# Folding cargo drone, 30 kg payload

## Who and why
- Rental firms want a battery-powered, multi-rotor cargo drone for vineyards, mountain huts and building sites.
- A new crew handles it every week. It gets knocked, set down in mud and packed in a hurry.

## What it must do
- Carry 30 kg, in boxes up to 550 × 250 × 280 mm. One person loads it without tools.
- Hover for 10 minutes with full load and land with a fifth of the charge left.
- Draw no more than 11.9 kW in loaded hover.
- Give full thrust of at least 1.6 times the loaded weight.
- Come down under control, loaded, after losing one rotor.
- Fly in rain and dust.

## Size and handling
- Rotors sweep within a circle of 3.2 m.
- Folds without tools or loose parts to 1.8 × 1.1 × 1.2 m, for a van.
- Weighs at most 45 kg without batteries and cargo, so two people can lift it.
- Keeps 70 mm free under the cargo on rough grass.
- Blades and landing gear can be changed on site with hand tools.

## What it must fit
- The firms' own battery packs: 14 cells, 51.8 V, 33 Ah, 330 A at most, 9 kg, 230 × 135 × 122 mm.

## Volume and cost
- 300 a year.
- Works cost of 8,000 euros without batteries, tooling included.

## The maker
- A drone builder with its own machine shop and assembly hall. Regular suppliers cover castings, composites, sheet metal, forgings, moulding, extrusions, printing, electronics, stampings and finishing.

**Design reasoning**

**What 30 kg asks of the rotors**

I estimate 49 kg ready to fly without cargo. The pods may come out heavier than planned, so I size the drive for 56 kg, or 86 kg loaded. That is 844 N, and 1.6 times it is 1,350 N of full thrust.

**Six rotors, not four or eight**

Four rotors of 1.3 m fit inside the 3.2 m circle and hover cheaply, but losing one brings the load down. Eight of 850 mm also fit. They add two motors, two controllers and two arms, the dearest items, so the cost aim speaks against them. With six, I can idle the rotor opposite a dead one. Four at 260 N then give 1,040 N, still more than the weight.

The propellers are 914 mm across. Each lifts 260 N at 4,000 rpm for 10.4 N m, so six give 1,560 N. Hover needs 141 N each, at 2,940 rpm and 5.6 N m. That is 1.73 kW a shaft, 10.4 kW in all, and 11.9 kW from the packs. A 762 mm propeller would need about 1.2 times the shaft power, 12.5 kW, and miss the limit before any electrical loss.

The motor drives the propeller directly. It is rated at 6.5 N m and peaks at 11.5, which covers both cases. A gearbox would only add wear. The 12 mm shaft runs in two sealed 6001 bearings.

**Two packs between two hubs**

One pack would save 9 kg, but lasts only about 8 minutes to the one-fifth reserve. Two hold 3.42 kWh, and 80 % of that at 11.9 kW is 13.8 minutes. Full thrust takes about 580 A, or 290 A a pack, under their 330 A.

Side by side the packs are 272 mm wide. They lie on a tray between two 60 × 20 mm box rails whose inner faces are 300 mm apart. A hub closes each end of this bay and carries three arms.

**Carrying arm moments across a hub**

A side rotor is 698 mm from the mouth of its socket, so full thrust puts 260 × 0.698 = 181 N m into the hub. A moulded carbon hub would be lighter, but its tools and hand work don't suit 300 aircraft a year. I use three milled aluminium blocks between a 4 mm deck and a 2.5 mm dowelled plate. The sheets lie 59 mm apart at their middles, so the moment becomes 3.1 kN in each. One corner block, turned over, serves all four corners. A moulded nylon tub hangs underneath and carries only the circuit board and a light cover.

**Arms that fold past each other**

The side arms lie 612 mm above the ground and their rotors are 632 mm from the hinges, so these arms can't hang down. Folded level along the bay, front and rear arms would collide. I lean their hinges 19° off upright. The front pair swings back and up, the rear pair forward and down, and they rest in sprung clips. Nose and tail arms reach only 446 mm and hang clear of the ground.

Loose locking pins would get lost in rental use. Each joint instead has a threaded collar that stays on the arm. It runs 22 mm over two overlapping half-shells and wedges them with a 4° cone, so the locked joint has no play. At its mouth the collar is 61 mm outside and about 54 mm inside. Even alone it would see 160 N m / 8,190 mm³ = 20 MPa. Disc springs on the hinge pin brake a dropped arm. An end arm pulls at its hinge with about 13 N m; a brake of 11.5 N m would let it swing about 55°, and it could hit someone. The springs therefore press with 5.7 kN, which gives 17 N m and holds the arm at any angle. Raising it then takes up to 30 N m, or 67 N at the rotor.

The tubes are bought carbon, 40 × 37 mm. Where a side tube leaves its sleeve the stress is 260 × 542 / 1,683 = 84 MPa. Aluminium would bear that too, but weighs about 0.3 kg against 0.17 kg.

**Pods and blades that crews can replace**

A slit saddle clamps each pod on its tube, and two screws in holes set the rotor upright. The speed controller is bedded on the saddle, which takes its heat. A milled housing covers it and carries the motor.

Laid-up carbon blades would be stiffer. With 3,600 blades a year, moulded glass-filled nylon meets the cost aim better. Moist PA6 with 30 % glass may flutter from 4,300 rpm, close above the working 4,000, and could break in flight. I use PA66 with 50 % glass, at a higher price. It takes up less water, and moist it is about twice as stiff and 15 % heavier, so flutter should start at about 4,300 × √(2 / 1.15) = 5,700 rpm. Nylon as thick as the 13.3 mm root would freeze with voids, so each blade is moulded over a core of the same nylon. Blades pivot between friction washers, and spinning straightens them.

**Cargo as a drawer**

Only 103 mm lies between the basket's rim and the bars above, so a box can't be lifted in, and further forward the nose arm is in the way. The basket therefore slides right out on two runners and is filled on the ground. In flight it is held by two stop screws and two ball lock pins on lanyards. Its mouth is 640 × 300 mm. At 300 aircraft a year, folded and welded 1.5 mm sheet needs no tooling.

The basket rests on two cross ties bolted to the legs. The legs are 28 × 1.5 mm tube. With the whole weight on one skid, each of its two legs takes 422 N, 84 mm out from the top. At the upper bolt's holes that is about 57 MPa. Foam sleeves take the first knock.

**Current, leads and rain**

Each pack has an anti-spark socket on the tail deck. From there 6 AWG leads run to a board in the tail and along a rail to an equal board in the nose. Each board feeds three rotors through 125 A fuses. The arm cable is coiled inside its tube and pays out 64 mm as the arm folds, so no loose loop hangs outside to snag. The compass stands on 70 mm standoffs, away from the currents. They may still disturb it by 15 µT, which could lead the drone astray, so the flight controller takes its heading from the satellite receiver, which compares two antennas 369 mm apart on the nose deck. Moulded canopies on a foam ring keep water off the middle of the decks, and the tubs have drains.

**Building and servicing it**

Plates, blocks and boards go on the tubs first, then rails and tray join the hubs. Landing gear follows, then arms and pods, decks, covers, basket and packs. Blades go on last, after the motors have run. Changing a blade takes four M4 and two M6 screws. A leg comes off with one M8 screw, one tie bolt and one skid screw.

**Check against the brief**

- Payload 30 kg: met by thrust and basket size; the structure and hard landings are to be tested.
- Boxes: met in size; the mouth is 640 × 300 mm and the inside 333 mm deep. Loading by one person is missed: it needs no tools, but about 33 kg has to be lifted back on the runners, which can hurt a back. The basket needs a door in a stiffened front end, so that boxes slide in with one end lifted at a time. How the opened end carries its load, and the door's hinge and catch, have to be worked out and then tested.
- Hover: met by calculation, 13.8 minutes to the reserve.
- Power: 11.9 kW estimated, with no margin; to be tested.
- Thrust: met by calculation, 1.85 times the weight at 86 kg and 2.0 at 79 kg.
- Loss of a rotor: thrust suffices, at 8.4 N m a motor. That is above its rating, so how long the motors bear the heat has to be worked out; control is to be tested. The four left can't hold a heading, so the flight controller still has to be programmed to give it up and steer the drone down while it turns.
- Swept circle: met, 2.88 m.
- Folded size: met, about 1.56 × 0.92 × 1.06 m with the nose and tail blades set crosswise, without tools or loose parts.
- Lifting mass: met, 31 kg, or 38 kg at the heavier count.
- Free height: met, 85 mm under the lock pins.
- Battery packs: met in size and voltage, and in current at 51.8 V. Once they sag below about 45 V, full thrust would take more than 330 A a pack, so the flight controller has to limit it there.
- Site repairs: hand tools suffice. Rotors are balanced at the works, so how smoothly one runs with new blades is to be tested.
- Rain and dust: to be tested. The windings are air-cooled and open, protected by varnish only.
- Volume: the processes suit 300 a year.
- Cost: not costed, so the 8,000 euros aren't shown; parts, assembly and tooling have to be priced before release. Six rotors, nylon blades, the shared corner block and the basket without tooling serve it.

Some weak spots remain. The nose and tail blocks may lift about 2 mm at full thrust. That stays open: the stress and fatigue it causes in the deck and plate have to be worked out, and the sheets made thicker if they can't bear it. The grip of the arms' brakes, the blades' flutter speed and the satellite heading rest on estimates. All four need tests. The basket's door isn't in the model below yet, and it holds up the release.

design.py (build123d, millimetres) builds the pieces and their assembly, and ends with product, the parts list, where each made piece names the folder of its shop programs. Its other words: bodies: what moves as one, the first standing still; joins: how the copies of a body hold; joints: a tree, each at 0 in the pose drawn; stops: copies that meet at the end of a range; cables: drawn only; order: each copy with the way it comes from, and how far; show: about six seconds of the product at work; carries: the load of its use; yearly: how many are made in a year; spec: the ratings, loads, sizes and flows of such a product; drives: what moves each axis; tools: tool points with their payload; balances: it walks, flies, swims or balances. Part 1 of 4:

FILE: design.py
"""Folding six-rotor cargo drone for 30 kg: two hubs, a battery bay, six arms with propulsion pods, skids and a basket."""

import functools
import math

from build123d import *


def sin(degrees):
    return math.sin(math.radians(degrees))


def cos(degrees):
    return math.cos(math.radians(degrees))


def tan(degrees):
    return math.tan(math.radians(degrees))


# ---------------------------------------------------------------- layout; the nose is +x
ARM_Z = 612  # height of the side arms; the pieces of hubs and bay are drawn about this plane
SIDE_ROTOR_X, SIDE_ROTOR_Y, SIDE_ANGLE = 480, 855, 69
SIDE_REACH, END_REACH = 632, 446  # from the fold to the rotor
END_X, END_FOLD, DIHEDRAL = 327, 178, 8  # nose and tail arms: where they cross the arm plane, from there to the fold, their rise
FOLD_ROLL = 19  # the side hinges lean, so that the folded arms cross
FOLD_ANGLE = 114
ROTOR_ANGLES = [272, 347, 21, 92, 341, 21]  # where the first blade of each rotor points

# ---------------------------------------------------------------- threads: pitch, tap drill, clearance hole
PITCH = {3: 0.5, 4: 0.7, 5: 0.8, 6: 1.0, 8: 1.25}
TAP_DRILL = {3: 2.5, 4: 3.3, 5: 4.2, 6: 5.0, 8: 6.8}
CLEAR = {3: 3.4, 4: 4.5, 5: 5.5, 6: 6.6, 8: 9.0}
TAP_RUNOUT = 3  # drilled beyond a blind thread
PILOT = 2.3  # for 2.9 tapping screws
LEAD_IN = 0.5
SUNK_HEAD_D = 11.2  # ISO 10642 M5

# ---------------------------------------------------------------- fold joint: x along the arm from the pin, the pin on the -z side
TUBE_D, TUBE_BORE, TUBE_START, TUBE_PAST = 40, 37, 40, 15
CABLE_BORE = 36
SHANK_D, SHANK_END, SHANK_SHOULDER, SHANK_BOLT = 44, -124, -66, -95  # bonded in its block, and clocked by a countersunk screw in its wall
NECK_D, NECK_END = 48, -50
FOLD_D, BAND_D, BAND_START, BAND_END = 56, 58, -24, 16
SPLIT_LOW, SPLIT_HIGH, SHELL_D = 9, 36, 52  # the half-shells overlap between the splits
SHELL_TAPER, SHELL_PLAY, SHELL_RELIEF = 4, 0.2, 0.3  # the collar's cone wedges them together, and its travel takes up their tolerances
PIN_D, PIN_DROP, PIN_LENGTH = 8, 32, 50
LUG_R, LUG_W, FORK_GAP, FORK_DEPTH = 9, 41, 23, 9
KNUCKLE_R, KNUCKLE_W, HEEL = 8, 18.4, 15
BUSH_D, BUSH_L = 10, 15
# Disc springs under the pin's head press a sliding bush on the knuckle, and the knuckle on a lined washer, with 5.7 kN: 17 N m hold an arm wherever it is let go, since an end arm pulls with 13.
BRAKE_BORE, BRAKE_D, BRAKE_T = 8.2, 16, 2
THRUST_D, THRUST_L, THRUST_FLANGE, THRUST_PLAY = 12, 12, 2, 0.1
FORK_Y = (-KNUCKLE_W / 2 - BRAKE_T, FORK_GAP - KNUCKLE_W / 2 - BRAKE_T)
SPRINGS_D, SPRINGS_H = 20, PIN_LENGTH - BRAKE_T - KNUCKLE_W - THRUST_L
HARNESS_D, ANCHOR_D, ANCHOR_L, ANCHOR_X = 12, 37.4, 20, -47  # slit rubber bushes hold an arm's cable in the root and in the tube's end
ANCHOR_SCREWS_X = (-43, -30)
COIL_R, COIL_TURNS, COIL_RAMP = 12, {END_REACH: 3.75, SIDE_REACH: 4.5}, 0.75  # between them the cable is a spring coil in a polyurethane sheath that bears chafing: it pays out the 64 mm that a fold takes, and draws them back
LOCK_THREAD, LOCK_PITCH, LOCK_START, SLEEVE_END = 50, 3, 69, 90  # M50 x 3
RELIEF_W, RELIEF_D = 5, 46
TUBE_SCREW_X, TUBE_SCREW_L, TUBE_HOLE_PLAY = 48, 6, 0.1  # two set screws pin the bonded tube and end flush with its bore
O_RING_BORE, O_RING_CORD, GROOVE_X, GROOVE_W, GROOVE_D = 48, 2, 57, 3, 48.8  # squeezed 20 %, it keeps the collar from shaking loose
COLLAR_D, COLLAR_START, COLLAR_END, COLLAR_TAPER, COLLAR_NOSE_D, COLLAR_LIP_D, COLLAR_TRAVEL = 61, 17.5, 100, 12, 53, 41, 22
SLIP = 0.06  # clearance of a slip fit, off the shaft
BOND = 0.1  # play of a bonded seat

# ---------------------------------------------------------------- hubs and bay
RAIL_H, RAIL_W, RAIL_WALL, RAIL_Y, BAY = 60, 20, 2.5, 160, 150
RAIL_SEAT, RAIL_SEAT_L = (16, 56), 60  # both ends are broached to size
RAIL_SCREWS_X = (105, 137)
BLOCK_H, TONGUE_W, TONGUE_X, TONGUE_CHAMFER = 55.8, 15.8, 94, 1.5  # the tongue slides into the rail
BLOCK_TOP = BLOCK_H / 2
BOSS_W, BOSS_L, PAD_Y, BLOCK_FILLET = 56, 62, 186, 8.5
BLOCK_THREAD = 10  # depth of the M5 threads
END_BLOCK_X, END_BLOCK_W, CROWN_W, CROWN_Z = (378, 442), 68, 46, 44
CROWN_R = 10  # the crown's rear corners, and the deck's notch round them, which carries the arm's lift
END_SCREWS = [(x, y) for x in (388, 408) for y in (-29, 29)]
END_DOWELS = [(398, -16), (398, 16)]
END_REBATE = 13  # ahead of the plate's tongue the block stays up between the covers
CORNER_SINK, END_SINK, SPOT_FACE_D = 0.1, 2.3, 49  # how deep the heads of the arms' screws lie, and the seat of an end root's shoulder
# The arms' moments cross a hub in metal: the deck above the three blocks, and a dowelled plate under them. The tub hangs on the plate.
PLATE, PLATE_STRIP, PLATE_REAR_X, PLATE_NECK_X = 2.5, 36, 155, 390
DOWEL_D, DOWEL_L, DOWEL_HOLE, DOWEL_PLAY = 5, 8, 6.5, 0.05
PLATE_Z = -BLOCK_TOP - PLATE
FLOOR, TUB_WALL, TUB_RIB, TUB_RIB_H, DRAFT = 2.5, 3.6, 2, 6, 1
FLOOR_Z = PLATE_Z - FLOOR
TUB_SCREWS, DRAINS, DRAIN_D = [(172, 92), (294, 92), (350, 46)], [(214, 108), (270, 145)], 5  # on each side
TUB_Y, TUB_WAIST_X, TUB_FRONT_X, TUB_TONGUE_X, BULKHEAD_Y = 122, 298, 402, 416, 132
RIBS_X, RIBS_Y = (153, 200, 247, 294), (-130, -92, -46, 0, 46, 92, 130)
DECK, LEG_HEAD_HOLE = 4, 14  # a deck lifts off over the heads of the legs' screws
DECK_Z = BLOCK_TOP + DECK
NOSE_WINDOW, TAIL_WINDOW, WINDOW_Y = (168, 262), (249, 345), 64
BAR_W, BAR_H, BAR_WALL, BAR_ACCESS_D, BAR_PILOT = 40, 20, 2, 11, 3.3
TRAY, TRAY_X, TRAY_Y, TRAY_LIP, TRAY_LIP_Y, TRAY_SCREW = 2, 116, 148, 28, 126, (95, 141)
PACK, PACKS_Y, BATTERY_PAD = (230, 135, 122), 136, 2
PACK_TOP = TRAY + BATTERY_PAD + PACK[2]
STRAP_W, STRAP_T, STRAP_SLOT = 50, 1.5, 4

# ---------------------------------------------------------------- covers
COVER_WALL, COVER_R, COVER_LEAN = 2.2, 9, 4
RIM_Z, RIM_Y, RIM_CORNER_X, RIM_FRONT_X, CHEEK_ANGLE = -14, 128, 424, 438, 11
SKIRT_X, NOTCH_Y, DECK_TONGUE_Y = 302, 58, 36  # behind SKIRT_X a canopy stands on the deck; its notch leaves a slot on each side of the arm
NOSE_EARS_X, TAIL_EARS_X, CANOPY_EAR_Y, CANOPY_EAR_R = (195, 286), (250, 286), 131, 5.5  # screwed to the deck
# A ring of foam keeps water off the middle of each deck: the canopy's rim squeezes it 30 %, and inside the skirt it stands free as a dam. The antenna leads lie bedded in it.
SEAL_W, SEAL_H, SEAL_GAP, SEAL_FRONT_X, CANOPY_FOOT_D = 8, 5, 3.5, 374, 7
NOSE_BACK_X, NOSE_CORNER_X, TAIL_BACK_X = 157, 178, 236
# A facet: a point in it, the way it faces in plan, and its lean from upright; those that face sideways are mirrored.
SKIRT = [((0, RIM_Y, RIM_Z), 90, COVER_LEAN), ((RIM_CORNER_X, RIM_Y, RIM_Z), CHEEK_ANGLE, COVER_LEAN), ((RIM_FRONT_X, 0, RIM_Z), 0, COVER_LEAN)]
NOSE_SHELL = SKIRT + [((NOSE_BACK_X, 0, RIM_Z), 180, COVER_LEAN), ((NOSE_CORNER_X, RIM_Y, RIM_Z), 135, COVER_LEAN), ((300, 122, 78), 90, 42), ((345, 122, 78), 61, 45),
                      ((330, 0, 122), 0, 63), ((245, 0, 122), 180, 72), ((0, 0, 122), 0, 90)]
NOSE_CROWN = [((0, 82, 112), 90, 18), ((340, 82, 112), 70, 22), ((422, 0, 76), 0, 15), ((222, 0, 112), 180, 20), ((328, 0, 131), 0, 63), ((0, 0, 131), 0, 90)]
TAIL_SHELL = SKIRT + [((TAIL_BACK_X, 0, RIM_Z), 180, COVER_LEAN), ((300, 122, 72), 90, 42), ((424, 122, 56), 40, 35), ((395, 0, 110), 0, 55), ((296, 0, 110), 180, 48), ((0, 0, 110), 0, 90)]
CHIN_Z, CHIN_RAMP_X, CHIN_RAMP, CHIN_R, CHIN_GROOVE_Y, CHIN_BRIDGE_X, CHIN_SCREWS_X = -44, 385, 22, 7, 35, (312, 372), (322, 358)
CHIN_DRAIN = (340, 80)  # in each cheek
CHEEK = [(at, heading, -lean) for at, heading, lean in SKIRT] + [((SKIRT_X, 0, RIM_Z), 180, -COVER_LEAN), ((0, CHIN_GROOVE_Y, RIM_Z), 270, -COVER_LEAN),
                                                                 ((0, 0, CHIN_Z), 0, -90), ((CHIN_RAMP_X, 0, CHIN_Z), 0, CHIN_RAMP - 90)]

# ---------------------------------------------------------------- parking clips
CLIP_X, CLIP_W, CLIP_WALL, CLIP_FOOT, CLIP_SCREW_PITCH = 168, 20, 3.5, 4.5, 17
CLIP_JAW, CLIP_GRIP, CLIP_LIP, CLIP_TIP = 11.5, 5.3, 13.5, 25  # width of the jaws; how far each lip gives as the tube passes; from the tube's middle to the lips and the tips

# ---------------------------------------------------------------- pod: origin on the tube's axis under the rotor
POD_X, POD_W, POD_NOSE_R, POD_TAIL_R, POD_WALL = (-92, 54), 70, 20, 6, 2.5
SADDLE_Z, POD_Z, ROOF_Z, POD_TOP = 23, 27, 49, 53
POD_SCREWS = [(x, y) for x in (-60, 30) for y in (-29, 29)]
CLAMP_X, CLAMP_D, CLAMP_BORE, CLAMP_SLIT = (-45, 42), 48, 39, 1.6  # bored to the tube's size up to a shoulder, on which the tube ends
GUSSETS_X, GUSSET_T, GUSSET_Y, GUSSET_R = (-32, 8), 4, (27, 32), 4.5
JAWS_W, JAWS_Z, JAWS_END, CLAMP_SCREWS_X, CLAMP_SCREW_Z = 22, -42, 26, (-35, -10, 15), -31
LOCATING_X = -20  # a screw from each side enters a hole in the tube: they set the rotor upright and keep the pod on
WAY_X, WAY_W, WAY_Z = (TUBE_PAST, 36), 40, 8  # the leads rise from the tube to the controller
ESC_X, ESC_W, ESC_H, ESC_SCREWS = (-87, -3), 48, 18, [(-78, -17), (-54, 17)]  # bedded with heat paste on the saddle, its heat sink
PHASE_AT, PHASE_HOLE_D, PHASE_BUSH_BORE = (38, 0), 14, 11  # a silicone bush lines the phase leads' hole
PHASE_PLUG, PHASE_PITCH, PHASE_Z = (16, 26, 10), 8, 34  # on the controller's front
MOTOR_PCD, MOTOR_PILOT_D, MOTOR_THREAD = 42, 32, 10
FLANGE_D, FLANGE_TOP = 102, 56
INTAKE_R, INTAKE_D, INTAKE_ANGLES = 43, 11, (70, 90, 110)  # on each side of the housing they let air in and rain out
STATOR_D, STATOR_BORE, STATOR_Z, STATOR_H, STATOR_SLOTS, WINDING = 96, 52, 60.5, 26, 36, 3
BEARING_BORE, BEARING_D, BEARING_W, BEARINGS_Z, BEARING_STEP_D = 12, 28, 8, (57, 74), 24.5  # 6001
BEARING_PRESS, JOURNAL_PRESS = 0.01, 0.01  # fit classes M6 and m5
SPACER_D, SPACER_L = 16, 9
BELL_D, BELL_Z, BELL_ROOF, BELL_TOP, BELL_R = 108, 57, 91, 96, 5
RING_D, RING_BORE, RING_Z, RING_H = 104, 97, 59.5, 28
VENTS, VENT_D, VENT_R = 8, 18, 37
SHAFT_HEAD_D, SHAFT_HEAD_H, SHAFT_PRESS, SHAFT_SHORT, SHAFT_THREAD = 18, 3, 0.04, 1, 17
SHAFT_WASHER = (8.4, 16, 4)  # thick, since it bridges the bearing's bore
PIVOT_X, YOKE_L, YOKE_W, YOKE_BASE, CAP_T = 38, 104, 30, 6.5, 3
YOKE_SCREWS = [(x, y) for x in (-13, 13) for y in (-9.5, 9.5)]
# A blade's bush turns on a sleeve that its screw clamps solid; a wave washer presses the root between two friction washers with 150 N.
PIVOT_BORE, PIVOT_D, PIVOT_L, PIVOT_PLAY = 6.4, 12, 16, 0.04
PIVOT_HOLE, PIVOT_BUSH_L = 14, 12
FRICTION_BORE, FRICTION_D, FRICTION_T, WAVE_H = 12.5, 24, 1, 0.7
# The root is solid: at 4000 rpm a blade pulls 5.2 kN, which is 58 MPa at the eye's bore and 28 MPa in the neck; loaded hover is 54 % of that.
ROOT_W, ROOT_L, BLADE_FOLD = 38, 32, 92
ROOT_T = PIVOT_L - 2 * FRICTION_T - WAVE_H
YOKE_BOSS = PIVOT_X - (ROOT_W / 2 - YOKE_W / 2 * cos(BLADE_FOLD)) / sin(BLADE_FOLD)  # a folded blade lands on the boss
YOKE_H = YOKE_BASE + PIVOT_L
BLADE_Z = BELL_TOP + YOKE_BASE + FRICTION_T + ROOT_T / 2
# A blade's stations: distance from the pivot, leading edge, trailing edge, thickness, pitch angle, camber as a share of the chord.
# The sections are 10 % thick with their mass well forward, so that moist nylon doesn't flutter below about 5700 rpm.
BLADE = [*((x, ROOT_W / 2, -ROOT_W / 2, 14.2, 0, 0) for x in (-20, 17)), (ROOT_L, 17, -19, 12, 0, 0), (48, 17, -36, 9.5, 10, 0.02), (72, 19, -64, 8, 13, 0.04),
         (130, 18.5, -55, 7, 12, 0.04), (220, 17, -43, 5.8, 11, 0.04), (320, 15.5, -30, 4.3, 9, 0.04), (419, 13, -18, 2.2, 7, 0.04)]
CHORD = [0, 0.05, 0.15, 0.32, 0.6, 0.8, 0.92, 1]  # shares of the chord, and the shares of the thickness there
AEROFOIL, NECK = [0, 0.66, 0.96, 1, 0.54, 0.22, 0.07, 0], [0, 0.75, 0.97, 1, 1, 0.97, 0.75, 0]
CENTROID = (0.39, 0.8)  # of a section, as shares of chord and camber; all lie level with the root, so that spinning doesn't bend the neck
BLADE_LAND = 0.8  # at both edges
# Nylon this thick would freeze with voids, so a blade is moulded over a core of the same nylon. The core stands on its eye's boss, and on pins that draw back as the mould fills
CORE = [(4.4, 0.94), (4.4, 0.94), (4.4, 0.97), (4.4, 0.78), (4, 0.66), (3.4, 0.6), (2.6, 0.55), (1.8, 0.5)]  # at each station its thickness, and the share of the chord where it ends
CORE_LEAD, CORE_LAND, CORE_RIM, CORE_BOSS_D = 0.06, 1.1, 2.2, 19
CORE_STUB = (0.6, 3.4, 4)  # what is left of the core's gate
LAMP_D, LAMP_X, LAMP_SPIGOT, LAMP_BORE, LAMP_SCREW_Y, LAMP_THREAD = 45, 56, 8, 22, 16, 10
HOLDER_PLAY, HOLDER_SCREW_X = 0.4, CLAMP_X[1] - LAMP_SPIGOT / 2  # the spigot never keeps the clamp off the tube
LAMP_BOARD_D, LAMP_BOARD_T = 40, 1.6
LENS_H, LENS_WALL, LENS_TAB, LENS_TAB_W, LENS_TAB_H, LENS_BOSS_D = 17, 2, 38, 24, 11, 6.5

# ---------------------------------------------------------------- landing gear and basket
LEG_D, LEG_WALL, LEG_BEND_R, LEG_SPLAY, LEG_LEAN, LEG_TOP = 28, 1.5, 65, 17.5, 8.5, (180, 171)
FOAM_D, FOAM_BORE, FOAM_X, FOAM_RISE = 44, 27, 245, 20
SKID_Z = FOAM_D / 2
LEG_RISE = (ARM_Z - BLOCK_TOP - SKID_Z) / cos(LEG_LEAN)  # in the plane of a skid frame
SKID_Y = LEG_TOP[1] + LEG_RISE * sin(LEG_LEAN)
LEG_CORNER_X = LEG_TOP[0] + LEG_RISE * tan(LEG_SPLAY)
LEG_TANGENT = LEG_BEND_R * tan((90 + LEG_SPLAY) / 2)
PLUG_HEAD, PLUG_L, PLUG_SCREW, PLUG_THREAD, SPIGOT_D = 16, 42, 28, 17, 24.8
LEG_LENGTH = LEG_RISE / cos(LEG_SPLAY) - PLUG_HEAD  # from the corner to the tube's upper end
COUPLER_X, COUPLER_D, COUPLER_L = 200, 36, 28
COUPLER_SPIGOT, COUPLER_BORE, COUPLER_SCREW = 28, 14, 16
BASKET_L, BASKET_W, BASKET_H, BASKET_Z, BASKET_T, BASKET_R = 670, 330, 335, 124, 1.5, 3
SLOT_H, SLOT_R, SLOT_FIRST, SLOT_PITCH, SLOT_ROWS, SLOT_ROWS_MIDDLE = 11, 3, 44, 21.2, 13, 9
SIDE_SLOT_L, SIDE_SLOT_X, END_SLOT_L, END_SLOT_Y = 130, 215, 98, 72
SIDE_COLUMNS, END_COLUMNS = [(-SIDE_SLOT_X, SLOT_ROWS), (0, SLOT_ROWS_MIDDLE), (SIDE_SLOT_X, SLOT_ROWS)], [(-END_SLOT_Y, SLOT_ROWS), (END_SLOT_Y, SLOT_ROWS)]
HAND_HOLE, HAND_HOLE_Z, HAND_HOLE_R = (152, 56), 273, 24
RIM_W, RIM_RELIEF = 15, (2, 3)  # the top edge is turned in
KEEL_W, KEEL_H, KEEL_WALL = 25, 10, 1.5
# The basket is a drawer: a channel under each side of its floor hooks over a taped runner. Both are cut off at a slant, which leads them in.
RUNNER_L, RUNNER_Y, RUNNER_W, RUNNER_H, RUNNER_WALL, RUNNER_MITRE = 720, 155, 20, 12, 2, 45
HOOK_W, HOOK_H, HOOK_WALL, HOOK_PLAY, HOOK_BEVEL = 14, 7, 1.5, 1.5, 50
GLIDE_W, GLIDE_T = 12, 1
RUNNER_TOP, HOOK_Y = -HOOK_WALL - GLIDE_T, RUNNER_Y - RUNNER_W - HOOK_PLAY - HOOK_WALL
# Two screws at the tail and two ball lock pins at the nose stand up through the runners, and keep the basket between them.
LATCH_D, LATCH_COLLAR_D, LATCH_TRAVEL, STOP_HOLE, BASKET_PLAY = 6, 10, 25, 6.1, 0.5
STOP_X = BASKET_L / 2 + BASKET_PLAY + LATCH_D / 2
BASKET_TRAVEL = (BASKET_L + RUNNER_L) / 2
TIE_W, TIE_T, TIE_R, TIE_RAMP, TIE_KNEE_Z, TIE_BOLT_Z, TIE_END_Z, BASKET_BOLT_Y = 30, 5, 5, 45, 148, 168, 180, 144
TIE_Z = RUNNER_TOP - RUNNER_H - TIE_T  # a tie's underside, from the basket's floor
TIE_SLEEVE_D, TIE_SLEEVE_HOLE, TIE_WASHER = 10, 10.2, (6.4, 18, 1.6)  # the sleeve keeps the bolt from crushing the leg
CLINCH_HOLE, BASKET_SCREW_HOLE = 8.75, 7.5  # the runners are screwed on the ties from below
TIE_BOLT_RISE = (TIE_BOLT_Z - SKID_Z) / cos(LEG_LEAN)
TIE_X = LEG_CORNER_X - TIE_BOLT_RISE * tan(LEG_SPLAY)

# ---------------------------------------------------------------- electrics, in the frame of a hub
BOARD_X, BOARD_W, BOARD_T, BOARD_Z = (193, 325), 124, 2.4, -18
BOARD_TOP = BOARD_Z + BOARD_T
BOARD_HOLES = [(x, s * y) for x, y in ((200, 55), (318, 36)) for s in (-1, 1)]
INLET_X, INLET_Y, POLE_PITCH, INLET_LEAD_Z = 170, 60, 18, 21.5  # the battery sockets
# Ring lugs are stacked on two terminals under the tail deck's window, so the link's current doesn't cross the board.
TERMINALS_X, TERMINAL_D, TERMINAL_H, TERMINAL_HOLE = (286, 259), 20, 14, 12  # plus, then minus
RING_LUG_W, RING_LUG_T, RING_LUG_BARREL, RING_LUG_X, RING_LUG_FAN = 14, 2, 9, (12, 30), 122
HARNESS_Y, HARNESS_CLAMP, HARNESS_CLAMP_X, HARNESS_Z = 143, (16, 13, 24, 1.2), 65, 14  # the clamps keep the harness clear of the packs
OUTLET_X, OUTLET_INSET, OUTLET_PITCH, OUTLET = 228, 13, 14, (25, 28, 12.5)  # XT120 sockets
OUTLET_PLUG_L, OUTLET_HOLE, OUTLET_PIN = 20, 4.8, 4.5
PLUG_WALL, PLUG_GRIP = 1, 0.04
HEADERS = [(306, 22), (208, 38), (208, -38)]  # throttle leads, one beside each socket
EXTENSION, AVIONICS = (200, 12), (222, -14)  # their four-pin extension, and the fused header for the power module
INLET_BODY, INLET_FLANGE, INLET_SCREW_Y, INLET_PLUG_TOP = (18, 38), (22, 54, 3), 23.5, 119
CONTROLLER, CONTROLLER_AT = (72, 48, 16), (322, 0)
POWER_MODULE, POWER_MODULE_AT = (54, 40, 14), (322, -78)
RADIO, RADIO_AT = (50, 32, 12), (322, 78)
GNSS_D, GNSS_H, GNSS_X, GNSS_PLATE, STANDOFF_L = 60, 15, 305, (76, 84, 1.5), 70  # the compass stands high above the board's currents
STANDOFFS = [(GNSS_X + x, y) for x in (-30, 30) for y in (-34, 34)]
HELIX_D, HELIX_H, WHIP_D, WHIP_L, ANTENNA_STUD = 26, 76, 7, 112, 10

UP = (Align.CENTER, Align.CENTER, Align.MIN)
DOWN = (Align.CENTER, Align.CENTER, Align.MAX)
FLIP = Rot(180, 0, 0)


# ================================================================ sketching helpers
def outline(corners):
    """A flat face through corners (x, y) or (x, y, radius)."""
    spots, ends = [Vector(*c[:2]) for c in corners], []
    for k, corner in enumerate(corners):
        here, radius = spots[k], corner[2] if len(corner) > 2 else 0
        back, on = (spots[k - 1] - here).normalized(), (spots[(k + 1) % len(spots)] - here).normalized()
        half = back.get_angle(on) / 2
        ends.append((here + back * radius / tan(half), here + (back + on).normalized() * radius * (1 / sin(half) - 1), here + on * radius / tan(half)) if radius else (here,))
    edges = []
    for end, following in zip(ends, ends[1:] + ends[:1]):
        if len(end) == 3:
            edges.append(Edge.make_three_point_arc(*end))
        if (following[0] - end[-1]).length > 1e-6:
            edges.append(Edge.make_line(end[-1], following[0]))
    face = Face(Wire(edges))
    return face if face.normal_at().Z > 0 else -face


def inset(corners, by):
    """The corners of the same outline, moved inward."""
    spots = [Vector(*c[:2]) for c in corners]
    way = math.copysign(1, sum(a.cross(b).Z for a, b in zip(spots, spots[1:] + spots[:1])))
    moved = []
    for k, corner in enumerate(corners):
        into, out = (spots[k] - spots[k - 1]).normalized(), (spots[(k + 1) % len(spots)] - spots[k]).normalized()
        spot = spots[k] + Vector(0, 0, way).cross(into + out) * by / (1 + into.dot(out))
        radius = corner[2] - by * way * math.copysign(1, into.cross(out).Z) if len(corner) > 2 and corner[2] else 0
        moved.append((spot.X, spot.Y, max(radius, 0.3) if radius else 0))
    return moved


def both_sides(half):
    """An outline from its half on the +y side."""
    return half + [(c[0], -c[1], *c[2:]) for c in reversed(half)]


def rectangle(x0, x1, y0, y1, radius=0):
    return [(x0, y0, radius), (x1, y0, radius), (x1, y1, radius), (x0, y1, radius)]


def strip(line, width):
    """The outline of a band that lies on the left of a line of points."""
    spots = [Vector(*p) for p in line]
    lefts = [Vector(0, 0, 1).cross((b - a).normalized()) for a, b in zip(spots, spots[1:])]
    far = [p + (a + b) * width / (1 + a.dot(b)) for p, a, b in zip(spots, lefts[:1] + lefts, lefts + lefts[-1:])]
    return [(p.X, p.Y) for p in spots + far[::-1]]


def drafted(corners, z0, z1, draft=DRAFT):
    """A prism on an outline that narrows from z0 to z1."""
    return Solid.make_loft([Pos(0, 0, z0) * outline(corners).outer_wire(), Pos(0, 0, z1) * outline(inset(corners, abs(z1 - z0) * tan(draft))).outer_wire()], ruled=True)


def blind_thread(size, depth):
    """The room of a blind tapped hole, down from z = 0."""
    core, floor = TAP_DRILL[size] / 2, -depth - TAP_RUNOUT
    return Solid.revolve(Plane.XZ * outline([(0, 0), (size / 2, 0), (size / 2, -depth), (core, -depth), (core, floor), (0, floor - core / tan(70))]), 360, Axis.Z)


def countersink(head_z):
    """The seat of an M5 countersunk head whose top lies at head_z."""
    return Solid.make_cone(0, SUNK_HEAD_D, SUNK_HEAD_D, Plane.XY.offset(head_z - SUNK_HEAD_D / 2))


def facing(at, way):
    return Location(Plane(at, z_dir=way))


def point(frame, *at):
    return tuple((frame * Pos(*at)).position)


def direction(frame, *way):
    return tuple((Vector(point(frame, *way)) - frame.position).normalized())


# ================================================================ frames
HUBS = [Pos(0, 0, ARM_Z), Rot(0, 0, 180) * Pos(0, 0, ARM_Z)]
CORNERS = [hub * side for hub in HUBS for side in (Pos(), FLIP)]
SIDE_FOLD = Pos(SIDE_ROTOR_X, SIDE_ROTOR_Y) * Rot(0, 0, SIDE_ANGLE) * Pos(-SIDE_REACH, 0, 0)  # in a hub, on its +y side
END_FOLD_FRAME = Pos(END_X, 0, 0) * Rot(0, -DIHEDRAL, 0) * Pos(END_FOLD, 0, 0)
OTHER_FOLD = FLIP * SIDE_FOLD * FLIP
# Arms 1 to 6, anticlockwise from the nose: hub, level frame at the fold, roll of the hinge, reach.
ARMS = [(0, END_FOLD_FRAME, 0, END_REACH), (0, SIDE_FOLD, 90 + FOLD_ROLL, SIDE_REACH), (1, OTHER_FOLD, FOLD_ROLL - 90, SIDE_REACH),
        (1, END_FOLD_FRAME, 0, END_REACH), (1, SIDE_FOLD, 90 - FOLD_ROLL, SIDE_REACH), (0, OTHER_FOLD, -90 - FOLD_ROLL, SIDE_REACH)]
LEVELS = [HUBS[hub] * frame for hub, frame, _, _ in ARMS]
FOLDS = [level * Rot(arm[2], 0, 0) for level, arm in zip(LEVELS, ARMS)]
PODS = [level * Pos(arm[3], 0, 0) for level, arm in zip(LEVELS, ARMS)]
ROTORS = [pod * Rot(0, 0, angle - math.degrees(math.atan2(*direction(pod, 1, 0, 0)[1::-1]))) for pod, angle in zip(PODS, ROTOR_ANGLES)]
PIVOTS = [rotor * Rot(0, 0, turn) * Pos(PIVOT_X, 0, BLADE_Z) for rotor in ROTORS for turn in (0, 180)]
LAMPS = [pod * Pos(LAMP_X, 0, 0) * Rot(0, 90, 0) for pod in PODS]
SKIDS = [Rot(0, 0, turn) * Pos(0, SKID_Y, SKID_Z) * Rot(LEG_LEAN, 0, 0) for turn in (0, 180)]
LEGS = [skid * Rot(0, 0, turn) for skid in SKIDS for turn in (0, 180)]
UP_THE_LEG = Pos(LEG_CORNER_X, 0, 0) * Rot(0, -LEG_SPLAY, 0)
PLUGS = [leg * UP_THE_LEG * Pos(0, 0, LEG_LENGTH) for leg in LEGS]
CLIPS = [Pos(0, 0, ARM_Z) * Rot(0, 0, turn) * Pos(x, PAD_Y, 0) * Rot(0, 0 if high else 180, 0)
         for turn, x, high in ((0, -CLIP_X, True), (0, CLIP_X, False), (180, -CLIP_X, False), (180, CLIP_X, True))]  # for arms 2, 3, 5 and 6
OUTLETS = [Pos(BOARD_X[1] - OUTLET_INSET, 0, BOARD_TOP)] + [Pos(OUTLET_X, s * (BOARD_W / 2 - OUTLET_INSET), BOARD_TOP) * Rot(0, 0, 90 * s) for s in (1, -1)]
# On each terminal, from below: the link's lug, and at the tail one from each battery socket.
LUG_TURNS = [[(RING_LUG_FAN,), (RING_LUG_FAN,)], [(RING_LUG_FAN - 180, RING_LUG_FAN, -RING_LUG_FAN), (180, RING_LUG_FAN, -RING_LUG_FAN)]]
TERMINALS = [(hub * Pos(x, 0, BOARD_TOP), turns) for hub, both in zip(HUBS, LUG_TURNS) for x, turns in zip(TERMINALS_X, both)]
RING_LUGS = [[foot * Pos(0, 0, TERMINAL_H + k * RING_LUG_T) * Rot(0, 0, turn) for k, turn in enumerate(turns)] for foot, turns in TERMINALS]
INLETS = [HUBS[1] * Pos(INLET_X, y, DECK_Z) for y in (-INLET_Y, INLET_Y)]


def on_boss(along, across):
    """A place in plan on a corner block's boss, measured from the fold."""
    return point(SIDE_FOLD, along, across, 0)[:2]


BOSS_CORNERS = [on_boss(SHANK_SHOULDER - back, across * BOSS_W / 2) for back, across in ((BOSS_L, 1), (BOSS_L, -1), (0, -1), (0, 1))]
BOSS_SCREW_Y = 21.5
BLOCK_SCREWS = [(157, RAIL_Y), *(on_boss(SHANK_SHOULDER - back, s * BOSS_SCREW_Y) for back, s in ((50, -1), (31, -1), (12, 1)))]
BLOCK_DOWELS = [on_boss(SHANK_SHOULDER - 54, 14), on_boss(SHANK_SHOULDER - 21.5, -14)]
ANTENNA_AT, ROOT_SCREW_AT = on_boss(SHANK_SHOULDER - 12, -BOSS_SCREW_Y), on_boss(SHANK_BOLT, 0)
END_BOLT_X = point(END_FOLD_FRAME, SHANK_BOLT, 0, 0)[0]
PAD_MEETS_BOSS = (BOSS_CORNERS[3][0] - (BOSS_CORNERS[3][1] - PAD_Y) / tan(SIDE_ANGLE), PAD_Y)
TONGUE_MEETS_BOSS = (BOSS_CORNERS[0][0] + (BOSS_CORNERS[0][1] - RAIL_Y + TONGUE_W / 2) * tan(SIDE_ANGLE), RAIL_Y - TONGUE_W / 2)
TUB_EDGE = [(TUB_FRONT_X, END_BLOCK_W / 2 + 0.3), (TUB_FRONT_X, TUB_Y), (TUB_WAIST_X, TUB_Y), BOSS_CORNERS[2]]
NOSE_EARS, TAIL_EARS = ([(x, s * CANOPY_EAR_Y) for x in places for s in (1, -1)] for places in (NOSE_EARS_X, TAIL_EARS_X))
MOTOR_SCREWS = [(MOTOR_PCD / 2 * cos(a), MOTOR_PCD / 2 * sin(a)) for a in (45, 135, 225, 315)]
INTAKES = [(INTAKE_R * cos(a), s * INTAKE_R * sin(a)) for s in (1, -1) for a in INTAKE_ANGLES]


def mirrored(spots):
    return [(x, s * y) for x, y in spots for s in (1, -1)]


# ================================================================ hubs and bay
def corner_block_plan():
    inner, outer = RAIL_Y - TONGUE_W / 2, RAIL_Y + TONGUE_W / 2
    return [(TONGUE_X, outer, 3), (TONGUE_X, inner, 3), (*TONGUE_MEETS_BOSS, BLOCK_FILLET), (*BOSS_CORNERS[1], 3), (*BOSS_CORNERS[2], 2), (*BOSS_CORNERS[3], 2),
            (*PAD_MEETS_BOSS, BLOCK_FILLET), (BAY + BLOCK_FILLET, PAD_Y, 1), (BAY + BLOCK_FILLET, outer, BLOCK_FILLET)]


CORNER_THREADS = [*BLOCK_SCREWS, ANTENNA_AT, *((x, RAIL_Y) for x in RAIL_SCREWS_X)]
CLIP_THREADS = [(CLIP_X, PAD_Y, z * CLIP_SCREW_PITCH) for z in (-1, 0, 1)]


def socket_room(length):
    """The seat of a fold root's shank, with its lead-in, along x of the fold."""
    r = SHANK_D / 2
    return Solid.revolve(outline([(SHANK_SHOULDER, 0), (SHANK_SHOULDER, r + LEAD_IN), (SHANK_SHOULDER - LEAD_IN, r), (SHANK_SHOULDER - length, r), (SHANK_SHOULDER - length, 0)]), 360, Axis.X)


def make_corner_block():
    """Joins a rail, a side arm, a leg and a clip; it is turned over for the other side."""
    with BuildPart() as block:
        extrude(outline(corner_block_plan()), BLOCK_TOP, both=True)
        add(SIDE_FOLD * socket_room(BOSS_L + 4), mode=Mode.SUBTRACT)
        with Locations(*(side * Pos(x, s * y, BLOCK_TOP) for x, y in CORNER_THREADS for side, s in ((Pos(), 1), (FLIP, -1)))):
            add(blind_thread(5, BLOCK_THREAD), mode=Mode.SUBTRACT)
        with Locations(*(facing(at, (0, 1, 0)) for at in CLIP_THREADS)):
            add(blind_thread(5, BLOCK_THREAD), mode=Mode.SUBTRACT)
        with Locations(LEG_TOP):
            Hole(CLEAR[8] / 2)
        with Locations(ROOT_SCREW_AT):
            Hole(CLEAR[5] / 2)
        for side, s in ((Pos(), 1), (FLIP, -1)):
            add(side * Pos(ROOT_SCREW_AT[0], s * ROOT_SCREW_AT[1]) * countersink(BLOCK_TOP - CORNER_SINK), mode=Mode.SUBTRACT)
            with Locations(*(side * Pos(x, s * y, BLOCK_TOP) for x, y in BLOCK_DOWELS)):
                Cylinder(DOWEL_D / 2, DOWEL_HOLE, align=DOWN, mode=Mode.SUBTRACT)
            lead_in = [(TONGUE_X, BLOCK_TOP), (TONGUE_X, BLOCK_TOP - TONGUE_CHAMFER), (TONGUE_X + TONGUE_CHAMFER, BLOCK_TOP)]
            extrude(side * (Plane.XZ * outline(lead_in)), PAD_Y, both=True, mode=Mode.SUBTRACT)
    return block.part


def end_block_plan():
    return outline(rectangle(*END_BLOCK_X, -END_BLOCK_W / 2, END_BLOCK_W / 2, 3))


def crown_plan():
    return outline(both_sides([(END_BLOCK_X[0], CROWN_W / 2, CROWN_R), (END_BLOCK_X[1], CROWN_W / 2)]))


def make_end_block():
    """The socket of the nose or tail arm."""
    with BuildPart() as block:
        extrude(end_block_plan(), BLOCK_TOP, both=True)
        extrude(Pos(0, 0, BLOCK_TOP) * crown_plan(), CROWN_Z - BLOCK_TOP)
        extrude(Pos(0, 0, -BLOCK_TOP) * outline(rectangle(TUB_TONGUE_X, END_BLOCK_X[1], -END_BLOCK_W, END_BLOCK_W)), END_REBATE, mode=Mode.SUBTRACT)
        add(END_FOLD_FRAME * socket_room(BOSS_L + 6), mode=Mode.SUBTRACT)
        with Locations(END_FOLD_FRAME * Pos(SHANK_SHOULDER, 0, 0) * Rot(0, 90, 0)):
            Cylinder(SPOT_FACE_D / 2, 12, align=UP, mode=Mode.SUBTRACT)
        with Locations(*(side * Pos(x, y, BLOCK_TOP) for x, y in END_SCREWS for side in (Pos(), FLIP))):
            add(blind_thread(5, BLOCK_THREAD), mode=Mode.SUBTRACT)
        with Locations(*(Pos(x, y, -BLOCK_TOP) for x, y in END_DOWELS)):
            Cylinder(DOWEL_D / 2, DOWEL_HOLE, align=UP, mode=Mode.SUBTRACT)
        with Locations((END_BOLT_X, 0, 0)):
            Cylinder(CLEAR[5] / 2, CROWN_Z, align=UP, mode=Mode.SUBTRACT)
            add(countersink(CROWN_Z - END_SINK), mode=Mode.SUBTRACT)
    return block.part


HUB_DOWELS = [*mirrored(BLOCK_DOWELS), *END_DOWELS]


def hub_plate_plan():
    """A triangle of three strips, with a block at each corner and the board's bosses in its window."""
    leg_x, leg_y, room, side = *LEG_TOP, LEG_D / 2 + 3, END_BLOCK_W / 2
    neck, boss = Vector(PLATE_NECK_X, side), Vector(*on_boss(SHANK_SHOULDER - 40, -BOSS_W / 2))
    edge = [(TUB_TONGUE_X, side, 3), (neck.X, neck.Y, 6), (boss.X, boss.Y, 3), (*BOSS_CORNERS[2], 2), (*BOSS_CORNERS[3], 2), (leg_x + room, PAD_Y + 8), (leg_x + room, leg_y - room, 15),
            (leg_x - room, leg_y - room, 8), (leg_x - room, RAIL_Y + RAIL_W / 2, 2), (BAY, RAIL_Y + RAIL_W / 2, 2), (BAY, BULKHEAD_Y + 7, 2), (PLATE_REAR_X, BULKHEAD_Y + 2, 2)]
    slope = (boss.Y - neck.Y) / (neck.X - boss.X)
    apex, rear = neck.X + (side - PLATE_STRIP * math.hypot(1, slope)) / slope, PLATE_REAR_X + PLATE_STRIP
    with BuildSketch() as plan:
        add(outline(both_sides(edge)))
        add(outline([(apex, 0, 10), *both_sides([(rear, (apex - rear) * slope, 20)])]), mode=Mode.SUBTRACT)
        with Locations(*END_SCREWS, *mirrored([*BLOCK_SCREWS, ANTENNA_AT])):
            Circle(CLEAR[5] / 2, mode=Mode.SUBTRACT)
        with Locations(*mirrored(TUB_SCREWS)):
            Circle(CLEAR[3] / 2, mode=Mode.SUBTRACT)
    return plan.sketch


def make_hub_plate():
    with BuildPart() as plate:
        extrude(hub_plate_plan(), PLATE)
        with Locations(*HUB_DOWELS):
            Hole((DOWEL_D + DOWEL_PLAY) / 2)
    return plate.part


def make_hub_tub():
    """Floor, walls and ribs that close a hub between its blocks and carry its board."""
    floor = both_sides([(END_BLOCK_X[0], TUB_EDGE[0][1], 3), *TUB_EDGE, BOSS_CORNERS[1], TONGUE_MEETS_BOSS, (BAY, TONGUE_MEETS_BOSS[1])])
    start = Vector(*TUB_EDGE[3]) + (Vector(*TUB_EDGE[2]) - Vector(*TUB_EDGE[3])).normalized() * 5
    wall = strip([*TUB_EDGE[:3], (start.X, start.Y)], TUB_WALL)
    rib = TUB_RIB / 2
    with BuildPart() as tub:
        extrude(Pos(0, 0, FLOOR_Z) * outline(floor), FLOOR)
        walls = [wall, [(x, -y) for x, y in wall], rectangle(BAY, BAY + TUB_WALL, -BULKHEAD_Y, BULKHEAD_Y)]
        add([drafted(w, PLATE_Z, BLOCK_TOP) for w in walls])
        under = [rectangle(x - rib, x + rib, -y, y) for x, y in zip(RIBS_X, [RIBS_Y[-1] + 2] * 3 + [TUB_Y])]
        under += [rectangle(RIBS_X[0], RIBS_X[-1] if abs(y) < TUB_Y else RIBS_X[-2], y - rib, y + rib) for y in RIBS_Y]
        add([drafted(r, FLOOR_Z, FLOOR_Z - TUB_RIB_H, 1) for r in under])
        with Locations(*((x, y, PLATE_Z) for x, y in BOARD_HOLES)):
            Cone(4.2, 4, BOARD_Z - PLATE_Z, align=UP)
        with Locations(*((x, y, BOARD_Z) for x, y in BOARD_HOLES)):
            Cylinder(2, BOARD_Z - PLATE_Z - 1, align=DOWN, mode=Mode.SUBTRACT)  # for M3 inserts
        with Locations(*((x, 0, PLATE_Z) for x in CHIN_SCREWS_X), *(Pos(x, y, FLOOR_Z) * FLIP for x, y in mirrored(TUB_SCREWS))):
            Cone(3.4, 3.2, TUB_RIB_H, align=UP)
            Hole(PILOT / 2)
        with Locations(*mirrored(DRAINS)):
            Hole(DRAIN_D / 2)
    return tub.part


def deck_plan(window):
    notch = CROWN_W / 2 + 0.25
    edge = [(END_BLOCK_X[0] - 0.5, notch, CROWN_R), (TUB_TONGUE_X, notch, 1), (TUB_TONGUE_X, DECK_TONGUE_Y, 3), (TUB_FRONT_X, DECK_TONGUE_Y + 12, 6), (TUB_FRONT_X, TUB_Y - 0.6, 2), (TUB_WAIST_X, TUB_Y - 0.6, 6),
            (*BOSS_CORNERS[2], 2), (*BOSS_CORNERS[3], 2), (*PAD_MEETS_BOSS, BLOCK_FILLET), (BAY + BLOCK_FILLET, PAD_Y, 2), (BAY, RAIL_Y + RAIL_W / 2, 2)]
    with BuildSketch() as plan:
        add(outline(both_sides(edge)))
        add(outline(rectangle(*window, -WINDOW_Y, WINDOW_Y, 10)), mode=Mode.SUBTRACT)
        with Locations(*END_SCREWS, *mirrored([*BLOCK_SCREWS, ANTENNA_AT])):
            Circle(CLEAR[5] / 2, mode=Mode.SUBTRACT)
        with Locations(*mirrored([LEG_TOP])):
            Circle(LEG_HEAD_HOLE / 2, mode=Mode.SUBTRACT)
    return plan.sketch


def nose_deck_plan():
    with BuildSketch() as plan:
        add(deck_plan(NOSE_WINDOW))
        with Locations(*STANDOFFS):
            Circle(CLEAR[3] / 2, mode=Mode.SUBTRACT)
    return plan.sketch


def make_nose_deck():
    with BuildPart() as deck:
        extrude(nose_deck_plan(), DECK)
        with Locations(*NOSE_EARS):
            Hole(3 / 2)
    return deck.part


INLET_SCREWS = [(INLET_X, y + s * INLET_SCREW_Y) for y in (-INLET_Y, INLET_Y) for s in (-1, 1)]


def tail_deck_plan():
    with BuildSketch() as plan:
        add(deck_plan(TAIL_WINDOW))
        with Locations(*mirrored([(INLET_X, INLET_Y)])):
            RectangleRounded(INLET_BODY[0] + 0.6, INLET_BODY[1] + 0.6, 0.5, mode=Mode.SUBTRACT)
    return plan.sketch


def make_tail_deck():
    with BuildPart() as deck:
        extrude(tail_deck_plan(), DECK)
        with Locations(*INLET_SCREWS, *TAIL_EARS):
            Hole(3 / 2)
    return deck.part


def box_section(width, height, wall):
    with BuildSketch(Plane.YZ) as section:
        Rectangle(width, height)
        Rectangle(width - 2 * wall, height - 2 * wall, mode=Mode.SUBTRACT)
    return section.sketch


def make_bay_rail():
    with BuildPart() as rail:
        extrude(box_section(RAIL_W, RAIL_H, RAIL_WALL), BAY, both=True)
        with GridLocations(2 * BAY - RAIL_SEAT_L, 0, 2, 1):
            Box(RAIL_SEAT_L, *RAIL_SEAT, mode=Mode.SUBTRACT)
        with Locations(*((s * x, 0) for x in RAIL_SCREWS_X for s in (1, -1))):
            Hole(CLEAR[5] / 2)
    return rail.part


def make_tray_bar():
    with BuildPart() as bar:
        extrude(box_section(BAR_W, BAR_H, BAR_WALL), RAIL_Y + RAIL_W / 2, both=True)
        with Locations((RAIL_Y, 0), (-RAIL_Y, 0)):
            Hole(CLEAR[5] / 2)
            Cylinder(BAR_ACCESS_D / 2, BAR_H, align=DOWN, mode=Mode.SUBTRACT)  # lets the screw in
        with Locations(*((s * TRAY_SCREW[1], RAIL_SCREWS_X[0] - TRAY_SCREW[0]) for s in (1, -1))):
            Cylinder(BAR_PILOT / 2, BAR_H, align=UP, mode=Mode.SUBTRACT)
    return bar.part


def tray_floor():
    quarter = [(TRAY_X, TRAY_LIP_Y), (TRAY_X - 6, TRAY_LIP_Y), (TRAY_X - 6, TRAY_Y, 3)]
    with BuildSketch() as floor:
        add(outline(both_sides(quarter + [(-c[0], *c[1:]) for c in reversed(quarter)])))
        with GridLocations(2 * TRAY_SCREW[0], 2 * TRAY_SCREW[1], 2, 2):
            Circle(CLEAR[4] / 2, mode=Mode.SUBTRACT)
        with Locations(*mirrored([(0, PACKS_Y + STRAP_SLOT / 2)])):
            SlotCenterToCenter(STRAP_W, STRAP_SLOT, mode=Mode.SUBTRACT)
    return floor.sketch


def make_battery_tray():
    lip = [(TRAY_X, 0), (TRAY_X + 2 * TRAY, 0, 2 * TRAY), (TRAY_X + 2 * TRAY, TRAY_LIP), (TRAY_X + TRAY, TRAY_LIP), (TRAY_X + TRAY, TRAY, TRAY), (TRAY_X, TRAY)]
    with BuildPart() as tray:
        extrude(tray_floor(), TRAY)
        for turn in (0, 180):
            extrude(Rot(0, 0, turn) * (Plane.XZ * outline(lip)), TRAY_LIP_Y, both=True)
    return tray.part


# ================================================================ covers
@functools.cache
def faceted(facets, wall=0.0, radius=COVER_R, sides=(1, -1)):
    """The body under a set of facets, with rounded edges; with a wall, the room inside it."""
    with BuildPart() as core:
        with Locations((300, 0, 60)):
            Box(400, 320, 240)
        for (x, y, z), heading, lean in facets:
            for s in sides if heading % 180 else (1,):
                normal = Vector(cos(heading) * cos(lean), s * sin(heading) * cos(lean), sin(lean))
                split(bisect_by=Plane(Vector(x, s * y, z) - normal * radius, z_dir=normal), keep=Keep.BOTTOM)
        offset(amount=radius - wall, kind=Kind.ARC)
    return core.part


@functools.cache
def canopy_body(nose, wall=0.0):
    with BuildPart() as body:
        add(faceted(tuple(NOSE_SHELL if nose else TAIL_SHELL), wall))
        if nose:
            add(faceted(tuple(NOSE_CROWN), wall, 6))  # the raised panel over the satellite receiver
        split(bisect_by=Plane.XY.offset(RIM_Z), keep=Keep.TOP)
    return body.part


EAR_Z = DECK_Z + SEAL_GAP


def under_the_rim(low=RIM_Z - 2):
    """What a canopy leaves free for the hub and the seal, behind its skirt."""
    return Solid.extrude(Plane.XZ.offset(-2 * RIM_Y) * outline([(100, low), (SKIRT_X + (EAR_Z - low) * tan(2), low), (SKIRT_X, EAR_Z, 4), (100, EAR_Z)]), (0, -4 * RIM_Y, 0))


def canopy_ears(nose):
    """Each stands on a foot, which sets how far the seal is squeezed."""
    r = CANOPY_EAR_R
    with BuildPart() as ears:
        for x, y in NOSE_EARS if nose else TAIL_EARS:
            tip, root = y + math.copysign(r, y), y - math.copysign(r + 2, y)
            extrude(Pos(0, 0, EAR_Z) * outline([(x - r, root), (x + r, root), (x + r, tip, 2.5), (x - r, tip, 2.5)]), COVER_WALL)
            with Locations((x, y, DECK_Z)):
                Cone(CANOPY_FOOT_D / 2, CANOPY_FOOT_D / 2 + SEAL_GAP * tan(DRAFT), SEAL_GAP, align=UP)
                Hole(CLEAR[3] / 2, DECK_Z)
    return ears.part


def arm_notch():
    """Its top lies on the end block's crown."""
    half = [(NOTCH_Y + 1.5, RIM_Z - 2), (NOTCH_Y, DECK_Z + 3, 4), (CROWN_W / 2 + 2, CROWN_Z, 3)]
    return Solid.extrude(Plane.YZ.offset(RIM_CORNER_X - 6) * outline(half + [(-c[0], *c[1:]) for c in reversed(half)]), (30, 0, 0))


def canopy(nose):
    with BuildPart() as shell:
        add(canopy_body(nose))
        add([canopy_body(nose, COVER_WALL), under_the_rim(), arm_notch()], mode=Mode.SUBTRACT)
        add(canopy_ears(nose))
    return shell.part


def make_nose_canopy():
    return canopy(True)


def make_tail_canopy():
    return canopy(False)


def canopy_seal(nose):
    """It follows the rim behind the skirt, and the deck's edge inside it."""
    y, inside = RIM_Y - 1, TUB_Y - 1
    back = [(NOSE_CORNER_X, y, COVER_R), (NOSE_BACK_X + 1, y + NOSE_BACK_X + 1 - NOSE_CORNER_X, COVER_R)] if nose else [(TAIL_BACK_X + 1, y, COVER_R)]
    edge = both_sides([(SEAL_FRONT_X, inside, 12), (TUB_WAIST_X + 2, inside), (TUB_WAIST_X - 4, y), *back])
    with BuildPart() as seal:
        extrude(outline(edge), SEAL_H)
        extrude(outline(inset(edge, SEAL_W)), SEAL_H, mode=Mode.SUBTRACT)
    return seal.part

CHIN_TOP = RIM_Z - 0.3
CHIN_HOLES = [*((x, 0) for x in CHIN_SCREWS_X), *mirrored([CHIN_DRAIN])]


@functools.cache
def chin_body(wall=0.0):
    """The two cheeks under the canopy, with a groove between them."""
    with BuildPart() as cheeks:
        add(faceted(tuple(CHEEK), wall, CHIN_R, (1,)))
        split(bisect_by=Plane.XY.offset(CHIN_TOP), keep=Keep.BOTTOM)
        mirror(about=Plane.XZ)
    return cheeks.part


def chin_bridge():
    return Solid.extrude(Pos(0, 0, FLOOR_Z) * outline(rectangle(*CHIN_BRIDGE_X, -CHIN_GROOVE_Y - 3, CHIN_GROOVE_Y + 3)), (0, 0, -COVER_WALL))


def chin_seat():
    """The inner and rear walls end under the tub's floor."""
    return drafted(both_sides([(TUB_FRONT_X + 2, CHIN_GROOVE_Y + 20), (SKIRT_X + 12, CHIN_GROOVE_Y + 20), (SKIRT_X + 12, RIM_Y + 6), (SKIRT_X - 6, RIM_Y + 6)]), FLOOR_Z, RIM_Z + 1, -2)


def make_chin_cover():
    with BuildPart() as cover:
        add([chin_body(), chin_bridge()])
        add([chin_body(COVER_WALL), chin_seat()], mode=Mode.SUBTRACT)
        with Locations(*CHIN_HOLES):
            Hole(CLEAR[3] / 2)
    return cover.part


# ================================================================ parking clip
def clip_jaw():
    """Where the folded tube crosses the clip: its middle, the way it comes in, and half the gap that it needs."""
    folded = CLIPS[0].inverse() * FOLDS[1] * Pos(0, 0, -PIN_DROP) * Rot(0, FOLD_ANGLE, 0) * Pos(0, 0, PIN_DROP)
    start, along, out, pin = folded.position, *(Vector(direction(folded, *way)) for way in ((1, 0, 0), (0, 0, 1), (0, 1, 0)))
    middle = start - along * start.X / along.X
    across = math.hypot(pin.Y, pin.Z)
    return (middle.Y, middle.Z), math.degrees(math.atan2(-pin.Y, pin.Z)) % 180, (TUBE_D / 2 + CLIP_W / 2 * abs(pin.X)) / across


def clip_profiles():
    """The outline of the clip, and the pockets that leave its rims; y outward, z along the clip."""
    middle, mouth, half = clip_jaw()
    jaw = Pos(*middle) * Rot(0, 0, mouth if mouth < 90 else mouth - 180)
    at = lambda u, v, radius=0: (*point(jaw, u, v, 0)[:2], radius)
    gap, wide, foot, rim = half + 0.6, half + CLIP_JAW, CLIP_SCREW_PITCH + 9, CLIP_WALL
    jaw_tip = lambda s: [at(CLIP_TIP, s * (wide - 4), 3), at(CLIP_TIP, s * (half - 1), 1), at(CLIP_LIP, s * (half - CLIP_GRIP), 2), at(5, s * gap, 4), at(-gap, s * gap, 19)]  # a 20 degree ramp in, and a 35 degree flank out
    shape = [(0, -foot, 1), (12, -foot, 4), (30, 8, 20), at(-4, -wide - 1, 14), *jaw_tip(-1), *jaw_tip(1)[::-1], at(6, wide, 20), at(-wide, wide, 29), at(-wide, 4 - half, 30), (0, foot, 4)]
    inner = inset(shape, rim)
    tips = lambda s: [at(CLIP_TIP - 5, s * (wide - 6.5), 1), at(CLIP_TIP - 5, s * (half + 1.5), 1)]
    stem = [(rim, foot - 0.5, 0.6), (inner[2][0], inner[2][1] + 3.5, 1), inner[3], *tips(-1), *inner[6:12], *tips(1)[::-1], *inner[14:-1]]
    seat = [(CLIP_FOOT, -foot - 5), (45, -foot - 5), (45, 6), (30, 6), (CLIP_FOOT + 4, foot - 6, 2), (CLIP_FOOT, foot - 6, 2)]
    return shape, stem, seat


ON_CLIP = Plane((-CLIP_W / 2, 0, 0), x_dir=(0, 1, 0), z_dir=(1, 0, 0))
CLIP_SCREWS = [facing((0, CLIP_FOOT + (CLIP_W / 2 + 3.5) * tan(DRAFT), z), (0, 1, 0)) for z in (-CLIP_SCREW_PITCH, 0)]


def make_parking_clip(drilled=True):
    shape, stem, seat = clip_profiles()
    with BuildPart() as clip:
        add(ON_CLIP * drafted(shape, 0, CLIP_W))
        add([ON_CLIP * drafted(pocket, CLIP_W + 0.5, CLIP_WALL) for pocket in (stem, seat)], mode=Mode.SUBTRACT)
        if drilled:
            with Locations(*CLIP_SCREWS):
                Cylinder(CLEAR[5] / 2, 3 * CLIP_FOOT, mode=Mode.SUBTRACT)
    return clip.part


# ================================================================ fold joint
SHELL_R = (SHELL_D - SHELL_PLAY) / 2


def on_cone(x):
    return (x, SHELL_R + (SPLIT_HIGH - x) * tan(SHELL_TAPER))


ROOT_PROFILE = [(SHANK_END, SHANK_D / 2 - 1), (SHANK_END + 1, (SHANK_D - SLIP) / 2), (SHANK_SHOULDER, (SHANK_D - SLIP) / 2), (SHANK_SHOULDER, NECK_D / 2), (NECK_END, NECK_D / 2),
                (NECK_END, FOLD_D / 2 - 2), (NECK_END + 2, FOLD_D / 2), (BAND_START, FOLD_D / 2), (BAND_START, BAND_D / 2),
                (BAND_END, BAND_D / 2), on_cone(BAND_END), on_cone(SPLIT_HIGH - 1), (SPLIT_HIGH, SHELL_R - 1)]
# Upward from the shank, in an end arm and in each of the side arms.
ROOT_BOLT_WAYS = [(sin(DIHEDRAL), 0, cos(DIHEDRAL)), *((0, sin(ARMS[k][2]), cos(ARMS[k][2])) for k in (1, 2, 4, 5))]
# The fork's floor ends in a slanted flat, on which the heel of the folded arm lies with its whole width.
HEEL_SEAT = [(-FORK_DEPTH, (FORK_DEPTH * sin(FOLD_ANGLE) - KNUCKLE_R) / cos(FOLD_ANGLE) - PIN_DROP), ((LUG_R * cos(FOLD_ANGLE) - KNUCKLE_R) / sin(FOLD_ANGLE), -PIN_DROP - LUG_R)]


def make_fold_root():
    """The hub's half of a fold: a shank, a fork and the upper half-shell."""
    with BuildPart() as root:
        revolve(outline([(SHANK_END, 0), *ROOT_PROFILE, (SPLIT_HIGH, 0)]), Axis.X)
        bottom = -PIN_DROP - LUG_R
        extrude(Plane.XZ * outline([(BAND_START, 0), (BAND_START, bottom), (SPLIT_LOW, bottom, LUG_R), (SPLIT_LOW, 0)]), LUG_W / 2, both=True)
        with BuildSketch(Plane.YZ):
            Circle(CABLE_BORE / 2)
        extrude(amount=-SHANK_END, both=True, mode=Mode.SUBTRACT)
        extrude(Plane.XZ * outline(rectangle(SPLIT_LOW, SPLIT_HIGH, bottom, 0)), BAND_D, both=True, mode=Mode.SUBTRACT)
        extrude(Plane.XZ.offset(-FORK_Y[1]) * outline([(-FORK_DEPTH, 0), *HEEL_SEAT, (SPLIT_LOW, bottom), (SPLIT_LOW, 0)]), FORK_GAP, mode=Mode.SUBTRACT)
        with Locations(facing((0, 0, -PIN_DROP), (0, 1, 0))):
            Cylinder((THRUST_D + THRUST_PLAY) / 2, LUG_W, align=UP, mode=Mode.SUBTRACT)
            Cylinder(6 / 2, LUG_W, align=DOWN, mode=Mode.SUBTRACT)  # M6 for the shoulder screw
        with Locations(*(facing((SHANK_BOLT, 0, 0), way) for way in ROOT_BOLT_WAYS)):
            Cylinder(5 / 2, SHANK_D, align=UP, mode=Mode.SUBTRACT)
        with Locations(*(facing((x, 0, 0), (0, 1, 0)) for x in ANCHOR_SCREWS_X)):
            Cylinder(4 / 2, 2 * FOLD_D, mode=Mode.SUBTRACT)
    return root.part


SLEEVE_START = SPLIT_LOW + SHELL_RELIEF
SLEEVE_GROOVE = [(GROOVE_X, SHELL_R), (GROOVE_X, GROOVE_D / 2), (GROOVE_X + GROOVE_W, GROOVE_D / 2), (GROOVE_X + GROOVE_W, SHELL_R)]
SLEEVE_PROFILE = [(HEEL, FOLD_D / 2), on_cone(HEEL), on_cone(SPLIT_HIGH), *SLEEVE_GROOVE, (LOCK_START - RELIEF_W, SHELL_R), (LOCK_START - RELIEF_W, RELIEF_D / 2), (LOCK_START, RELIEF_D / 2),
                  (LOCK_START, LOCK_THREAD / 2), (SLEEVE_END - 2, LOCK_THREAD / 2), (SLEEVE_END, LOCK_THREAD / 2 - 2)]
SLEEVE_BORE = [(SLEEVE_END, (TUBE_D + BOND) / 2 + LEAD_IN), (SLEEVE_END - LEAD_IN, (TUBE_D + BOND) / 2), (TUBE_START, (TUBE_D + BOND) / 2), (TUBE_START, CABLE_BORE / 2)]
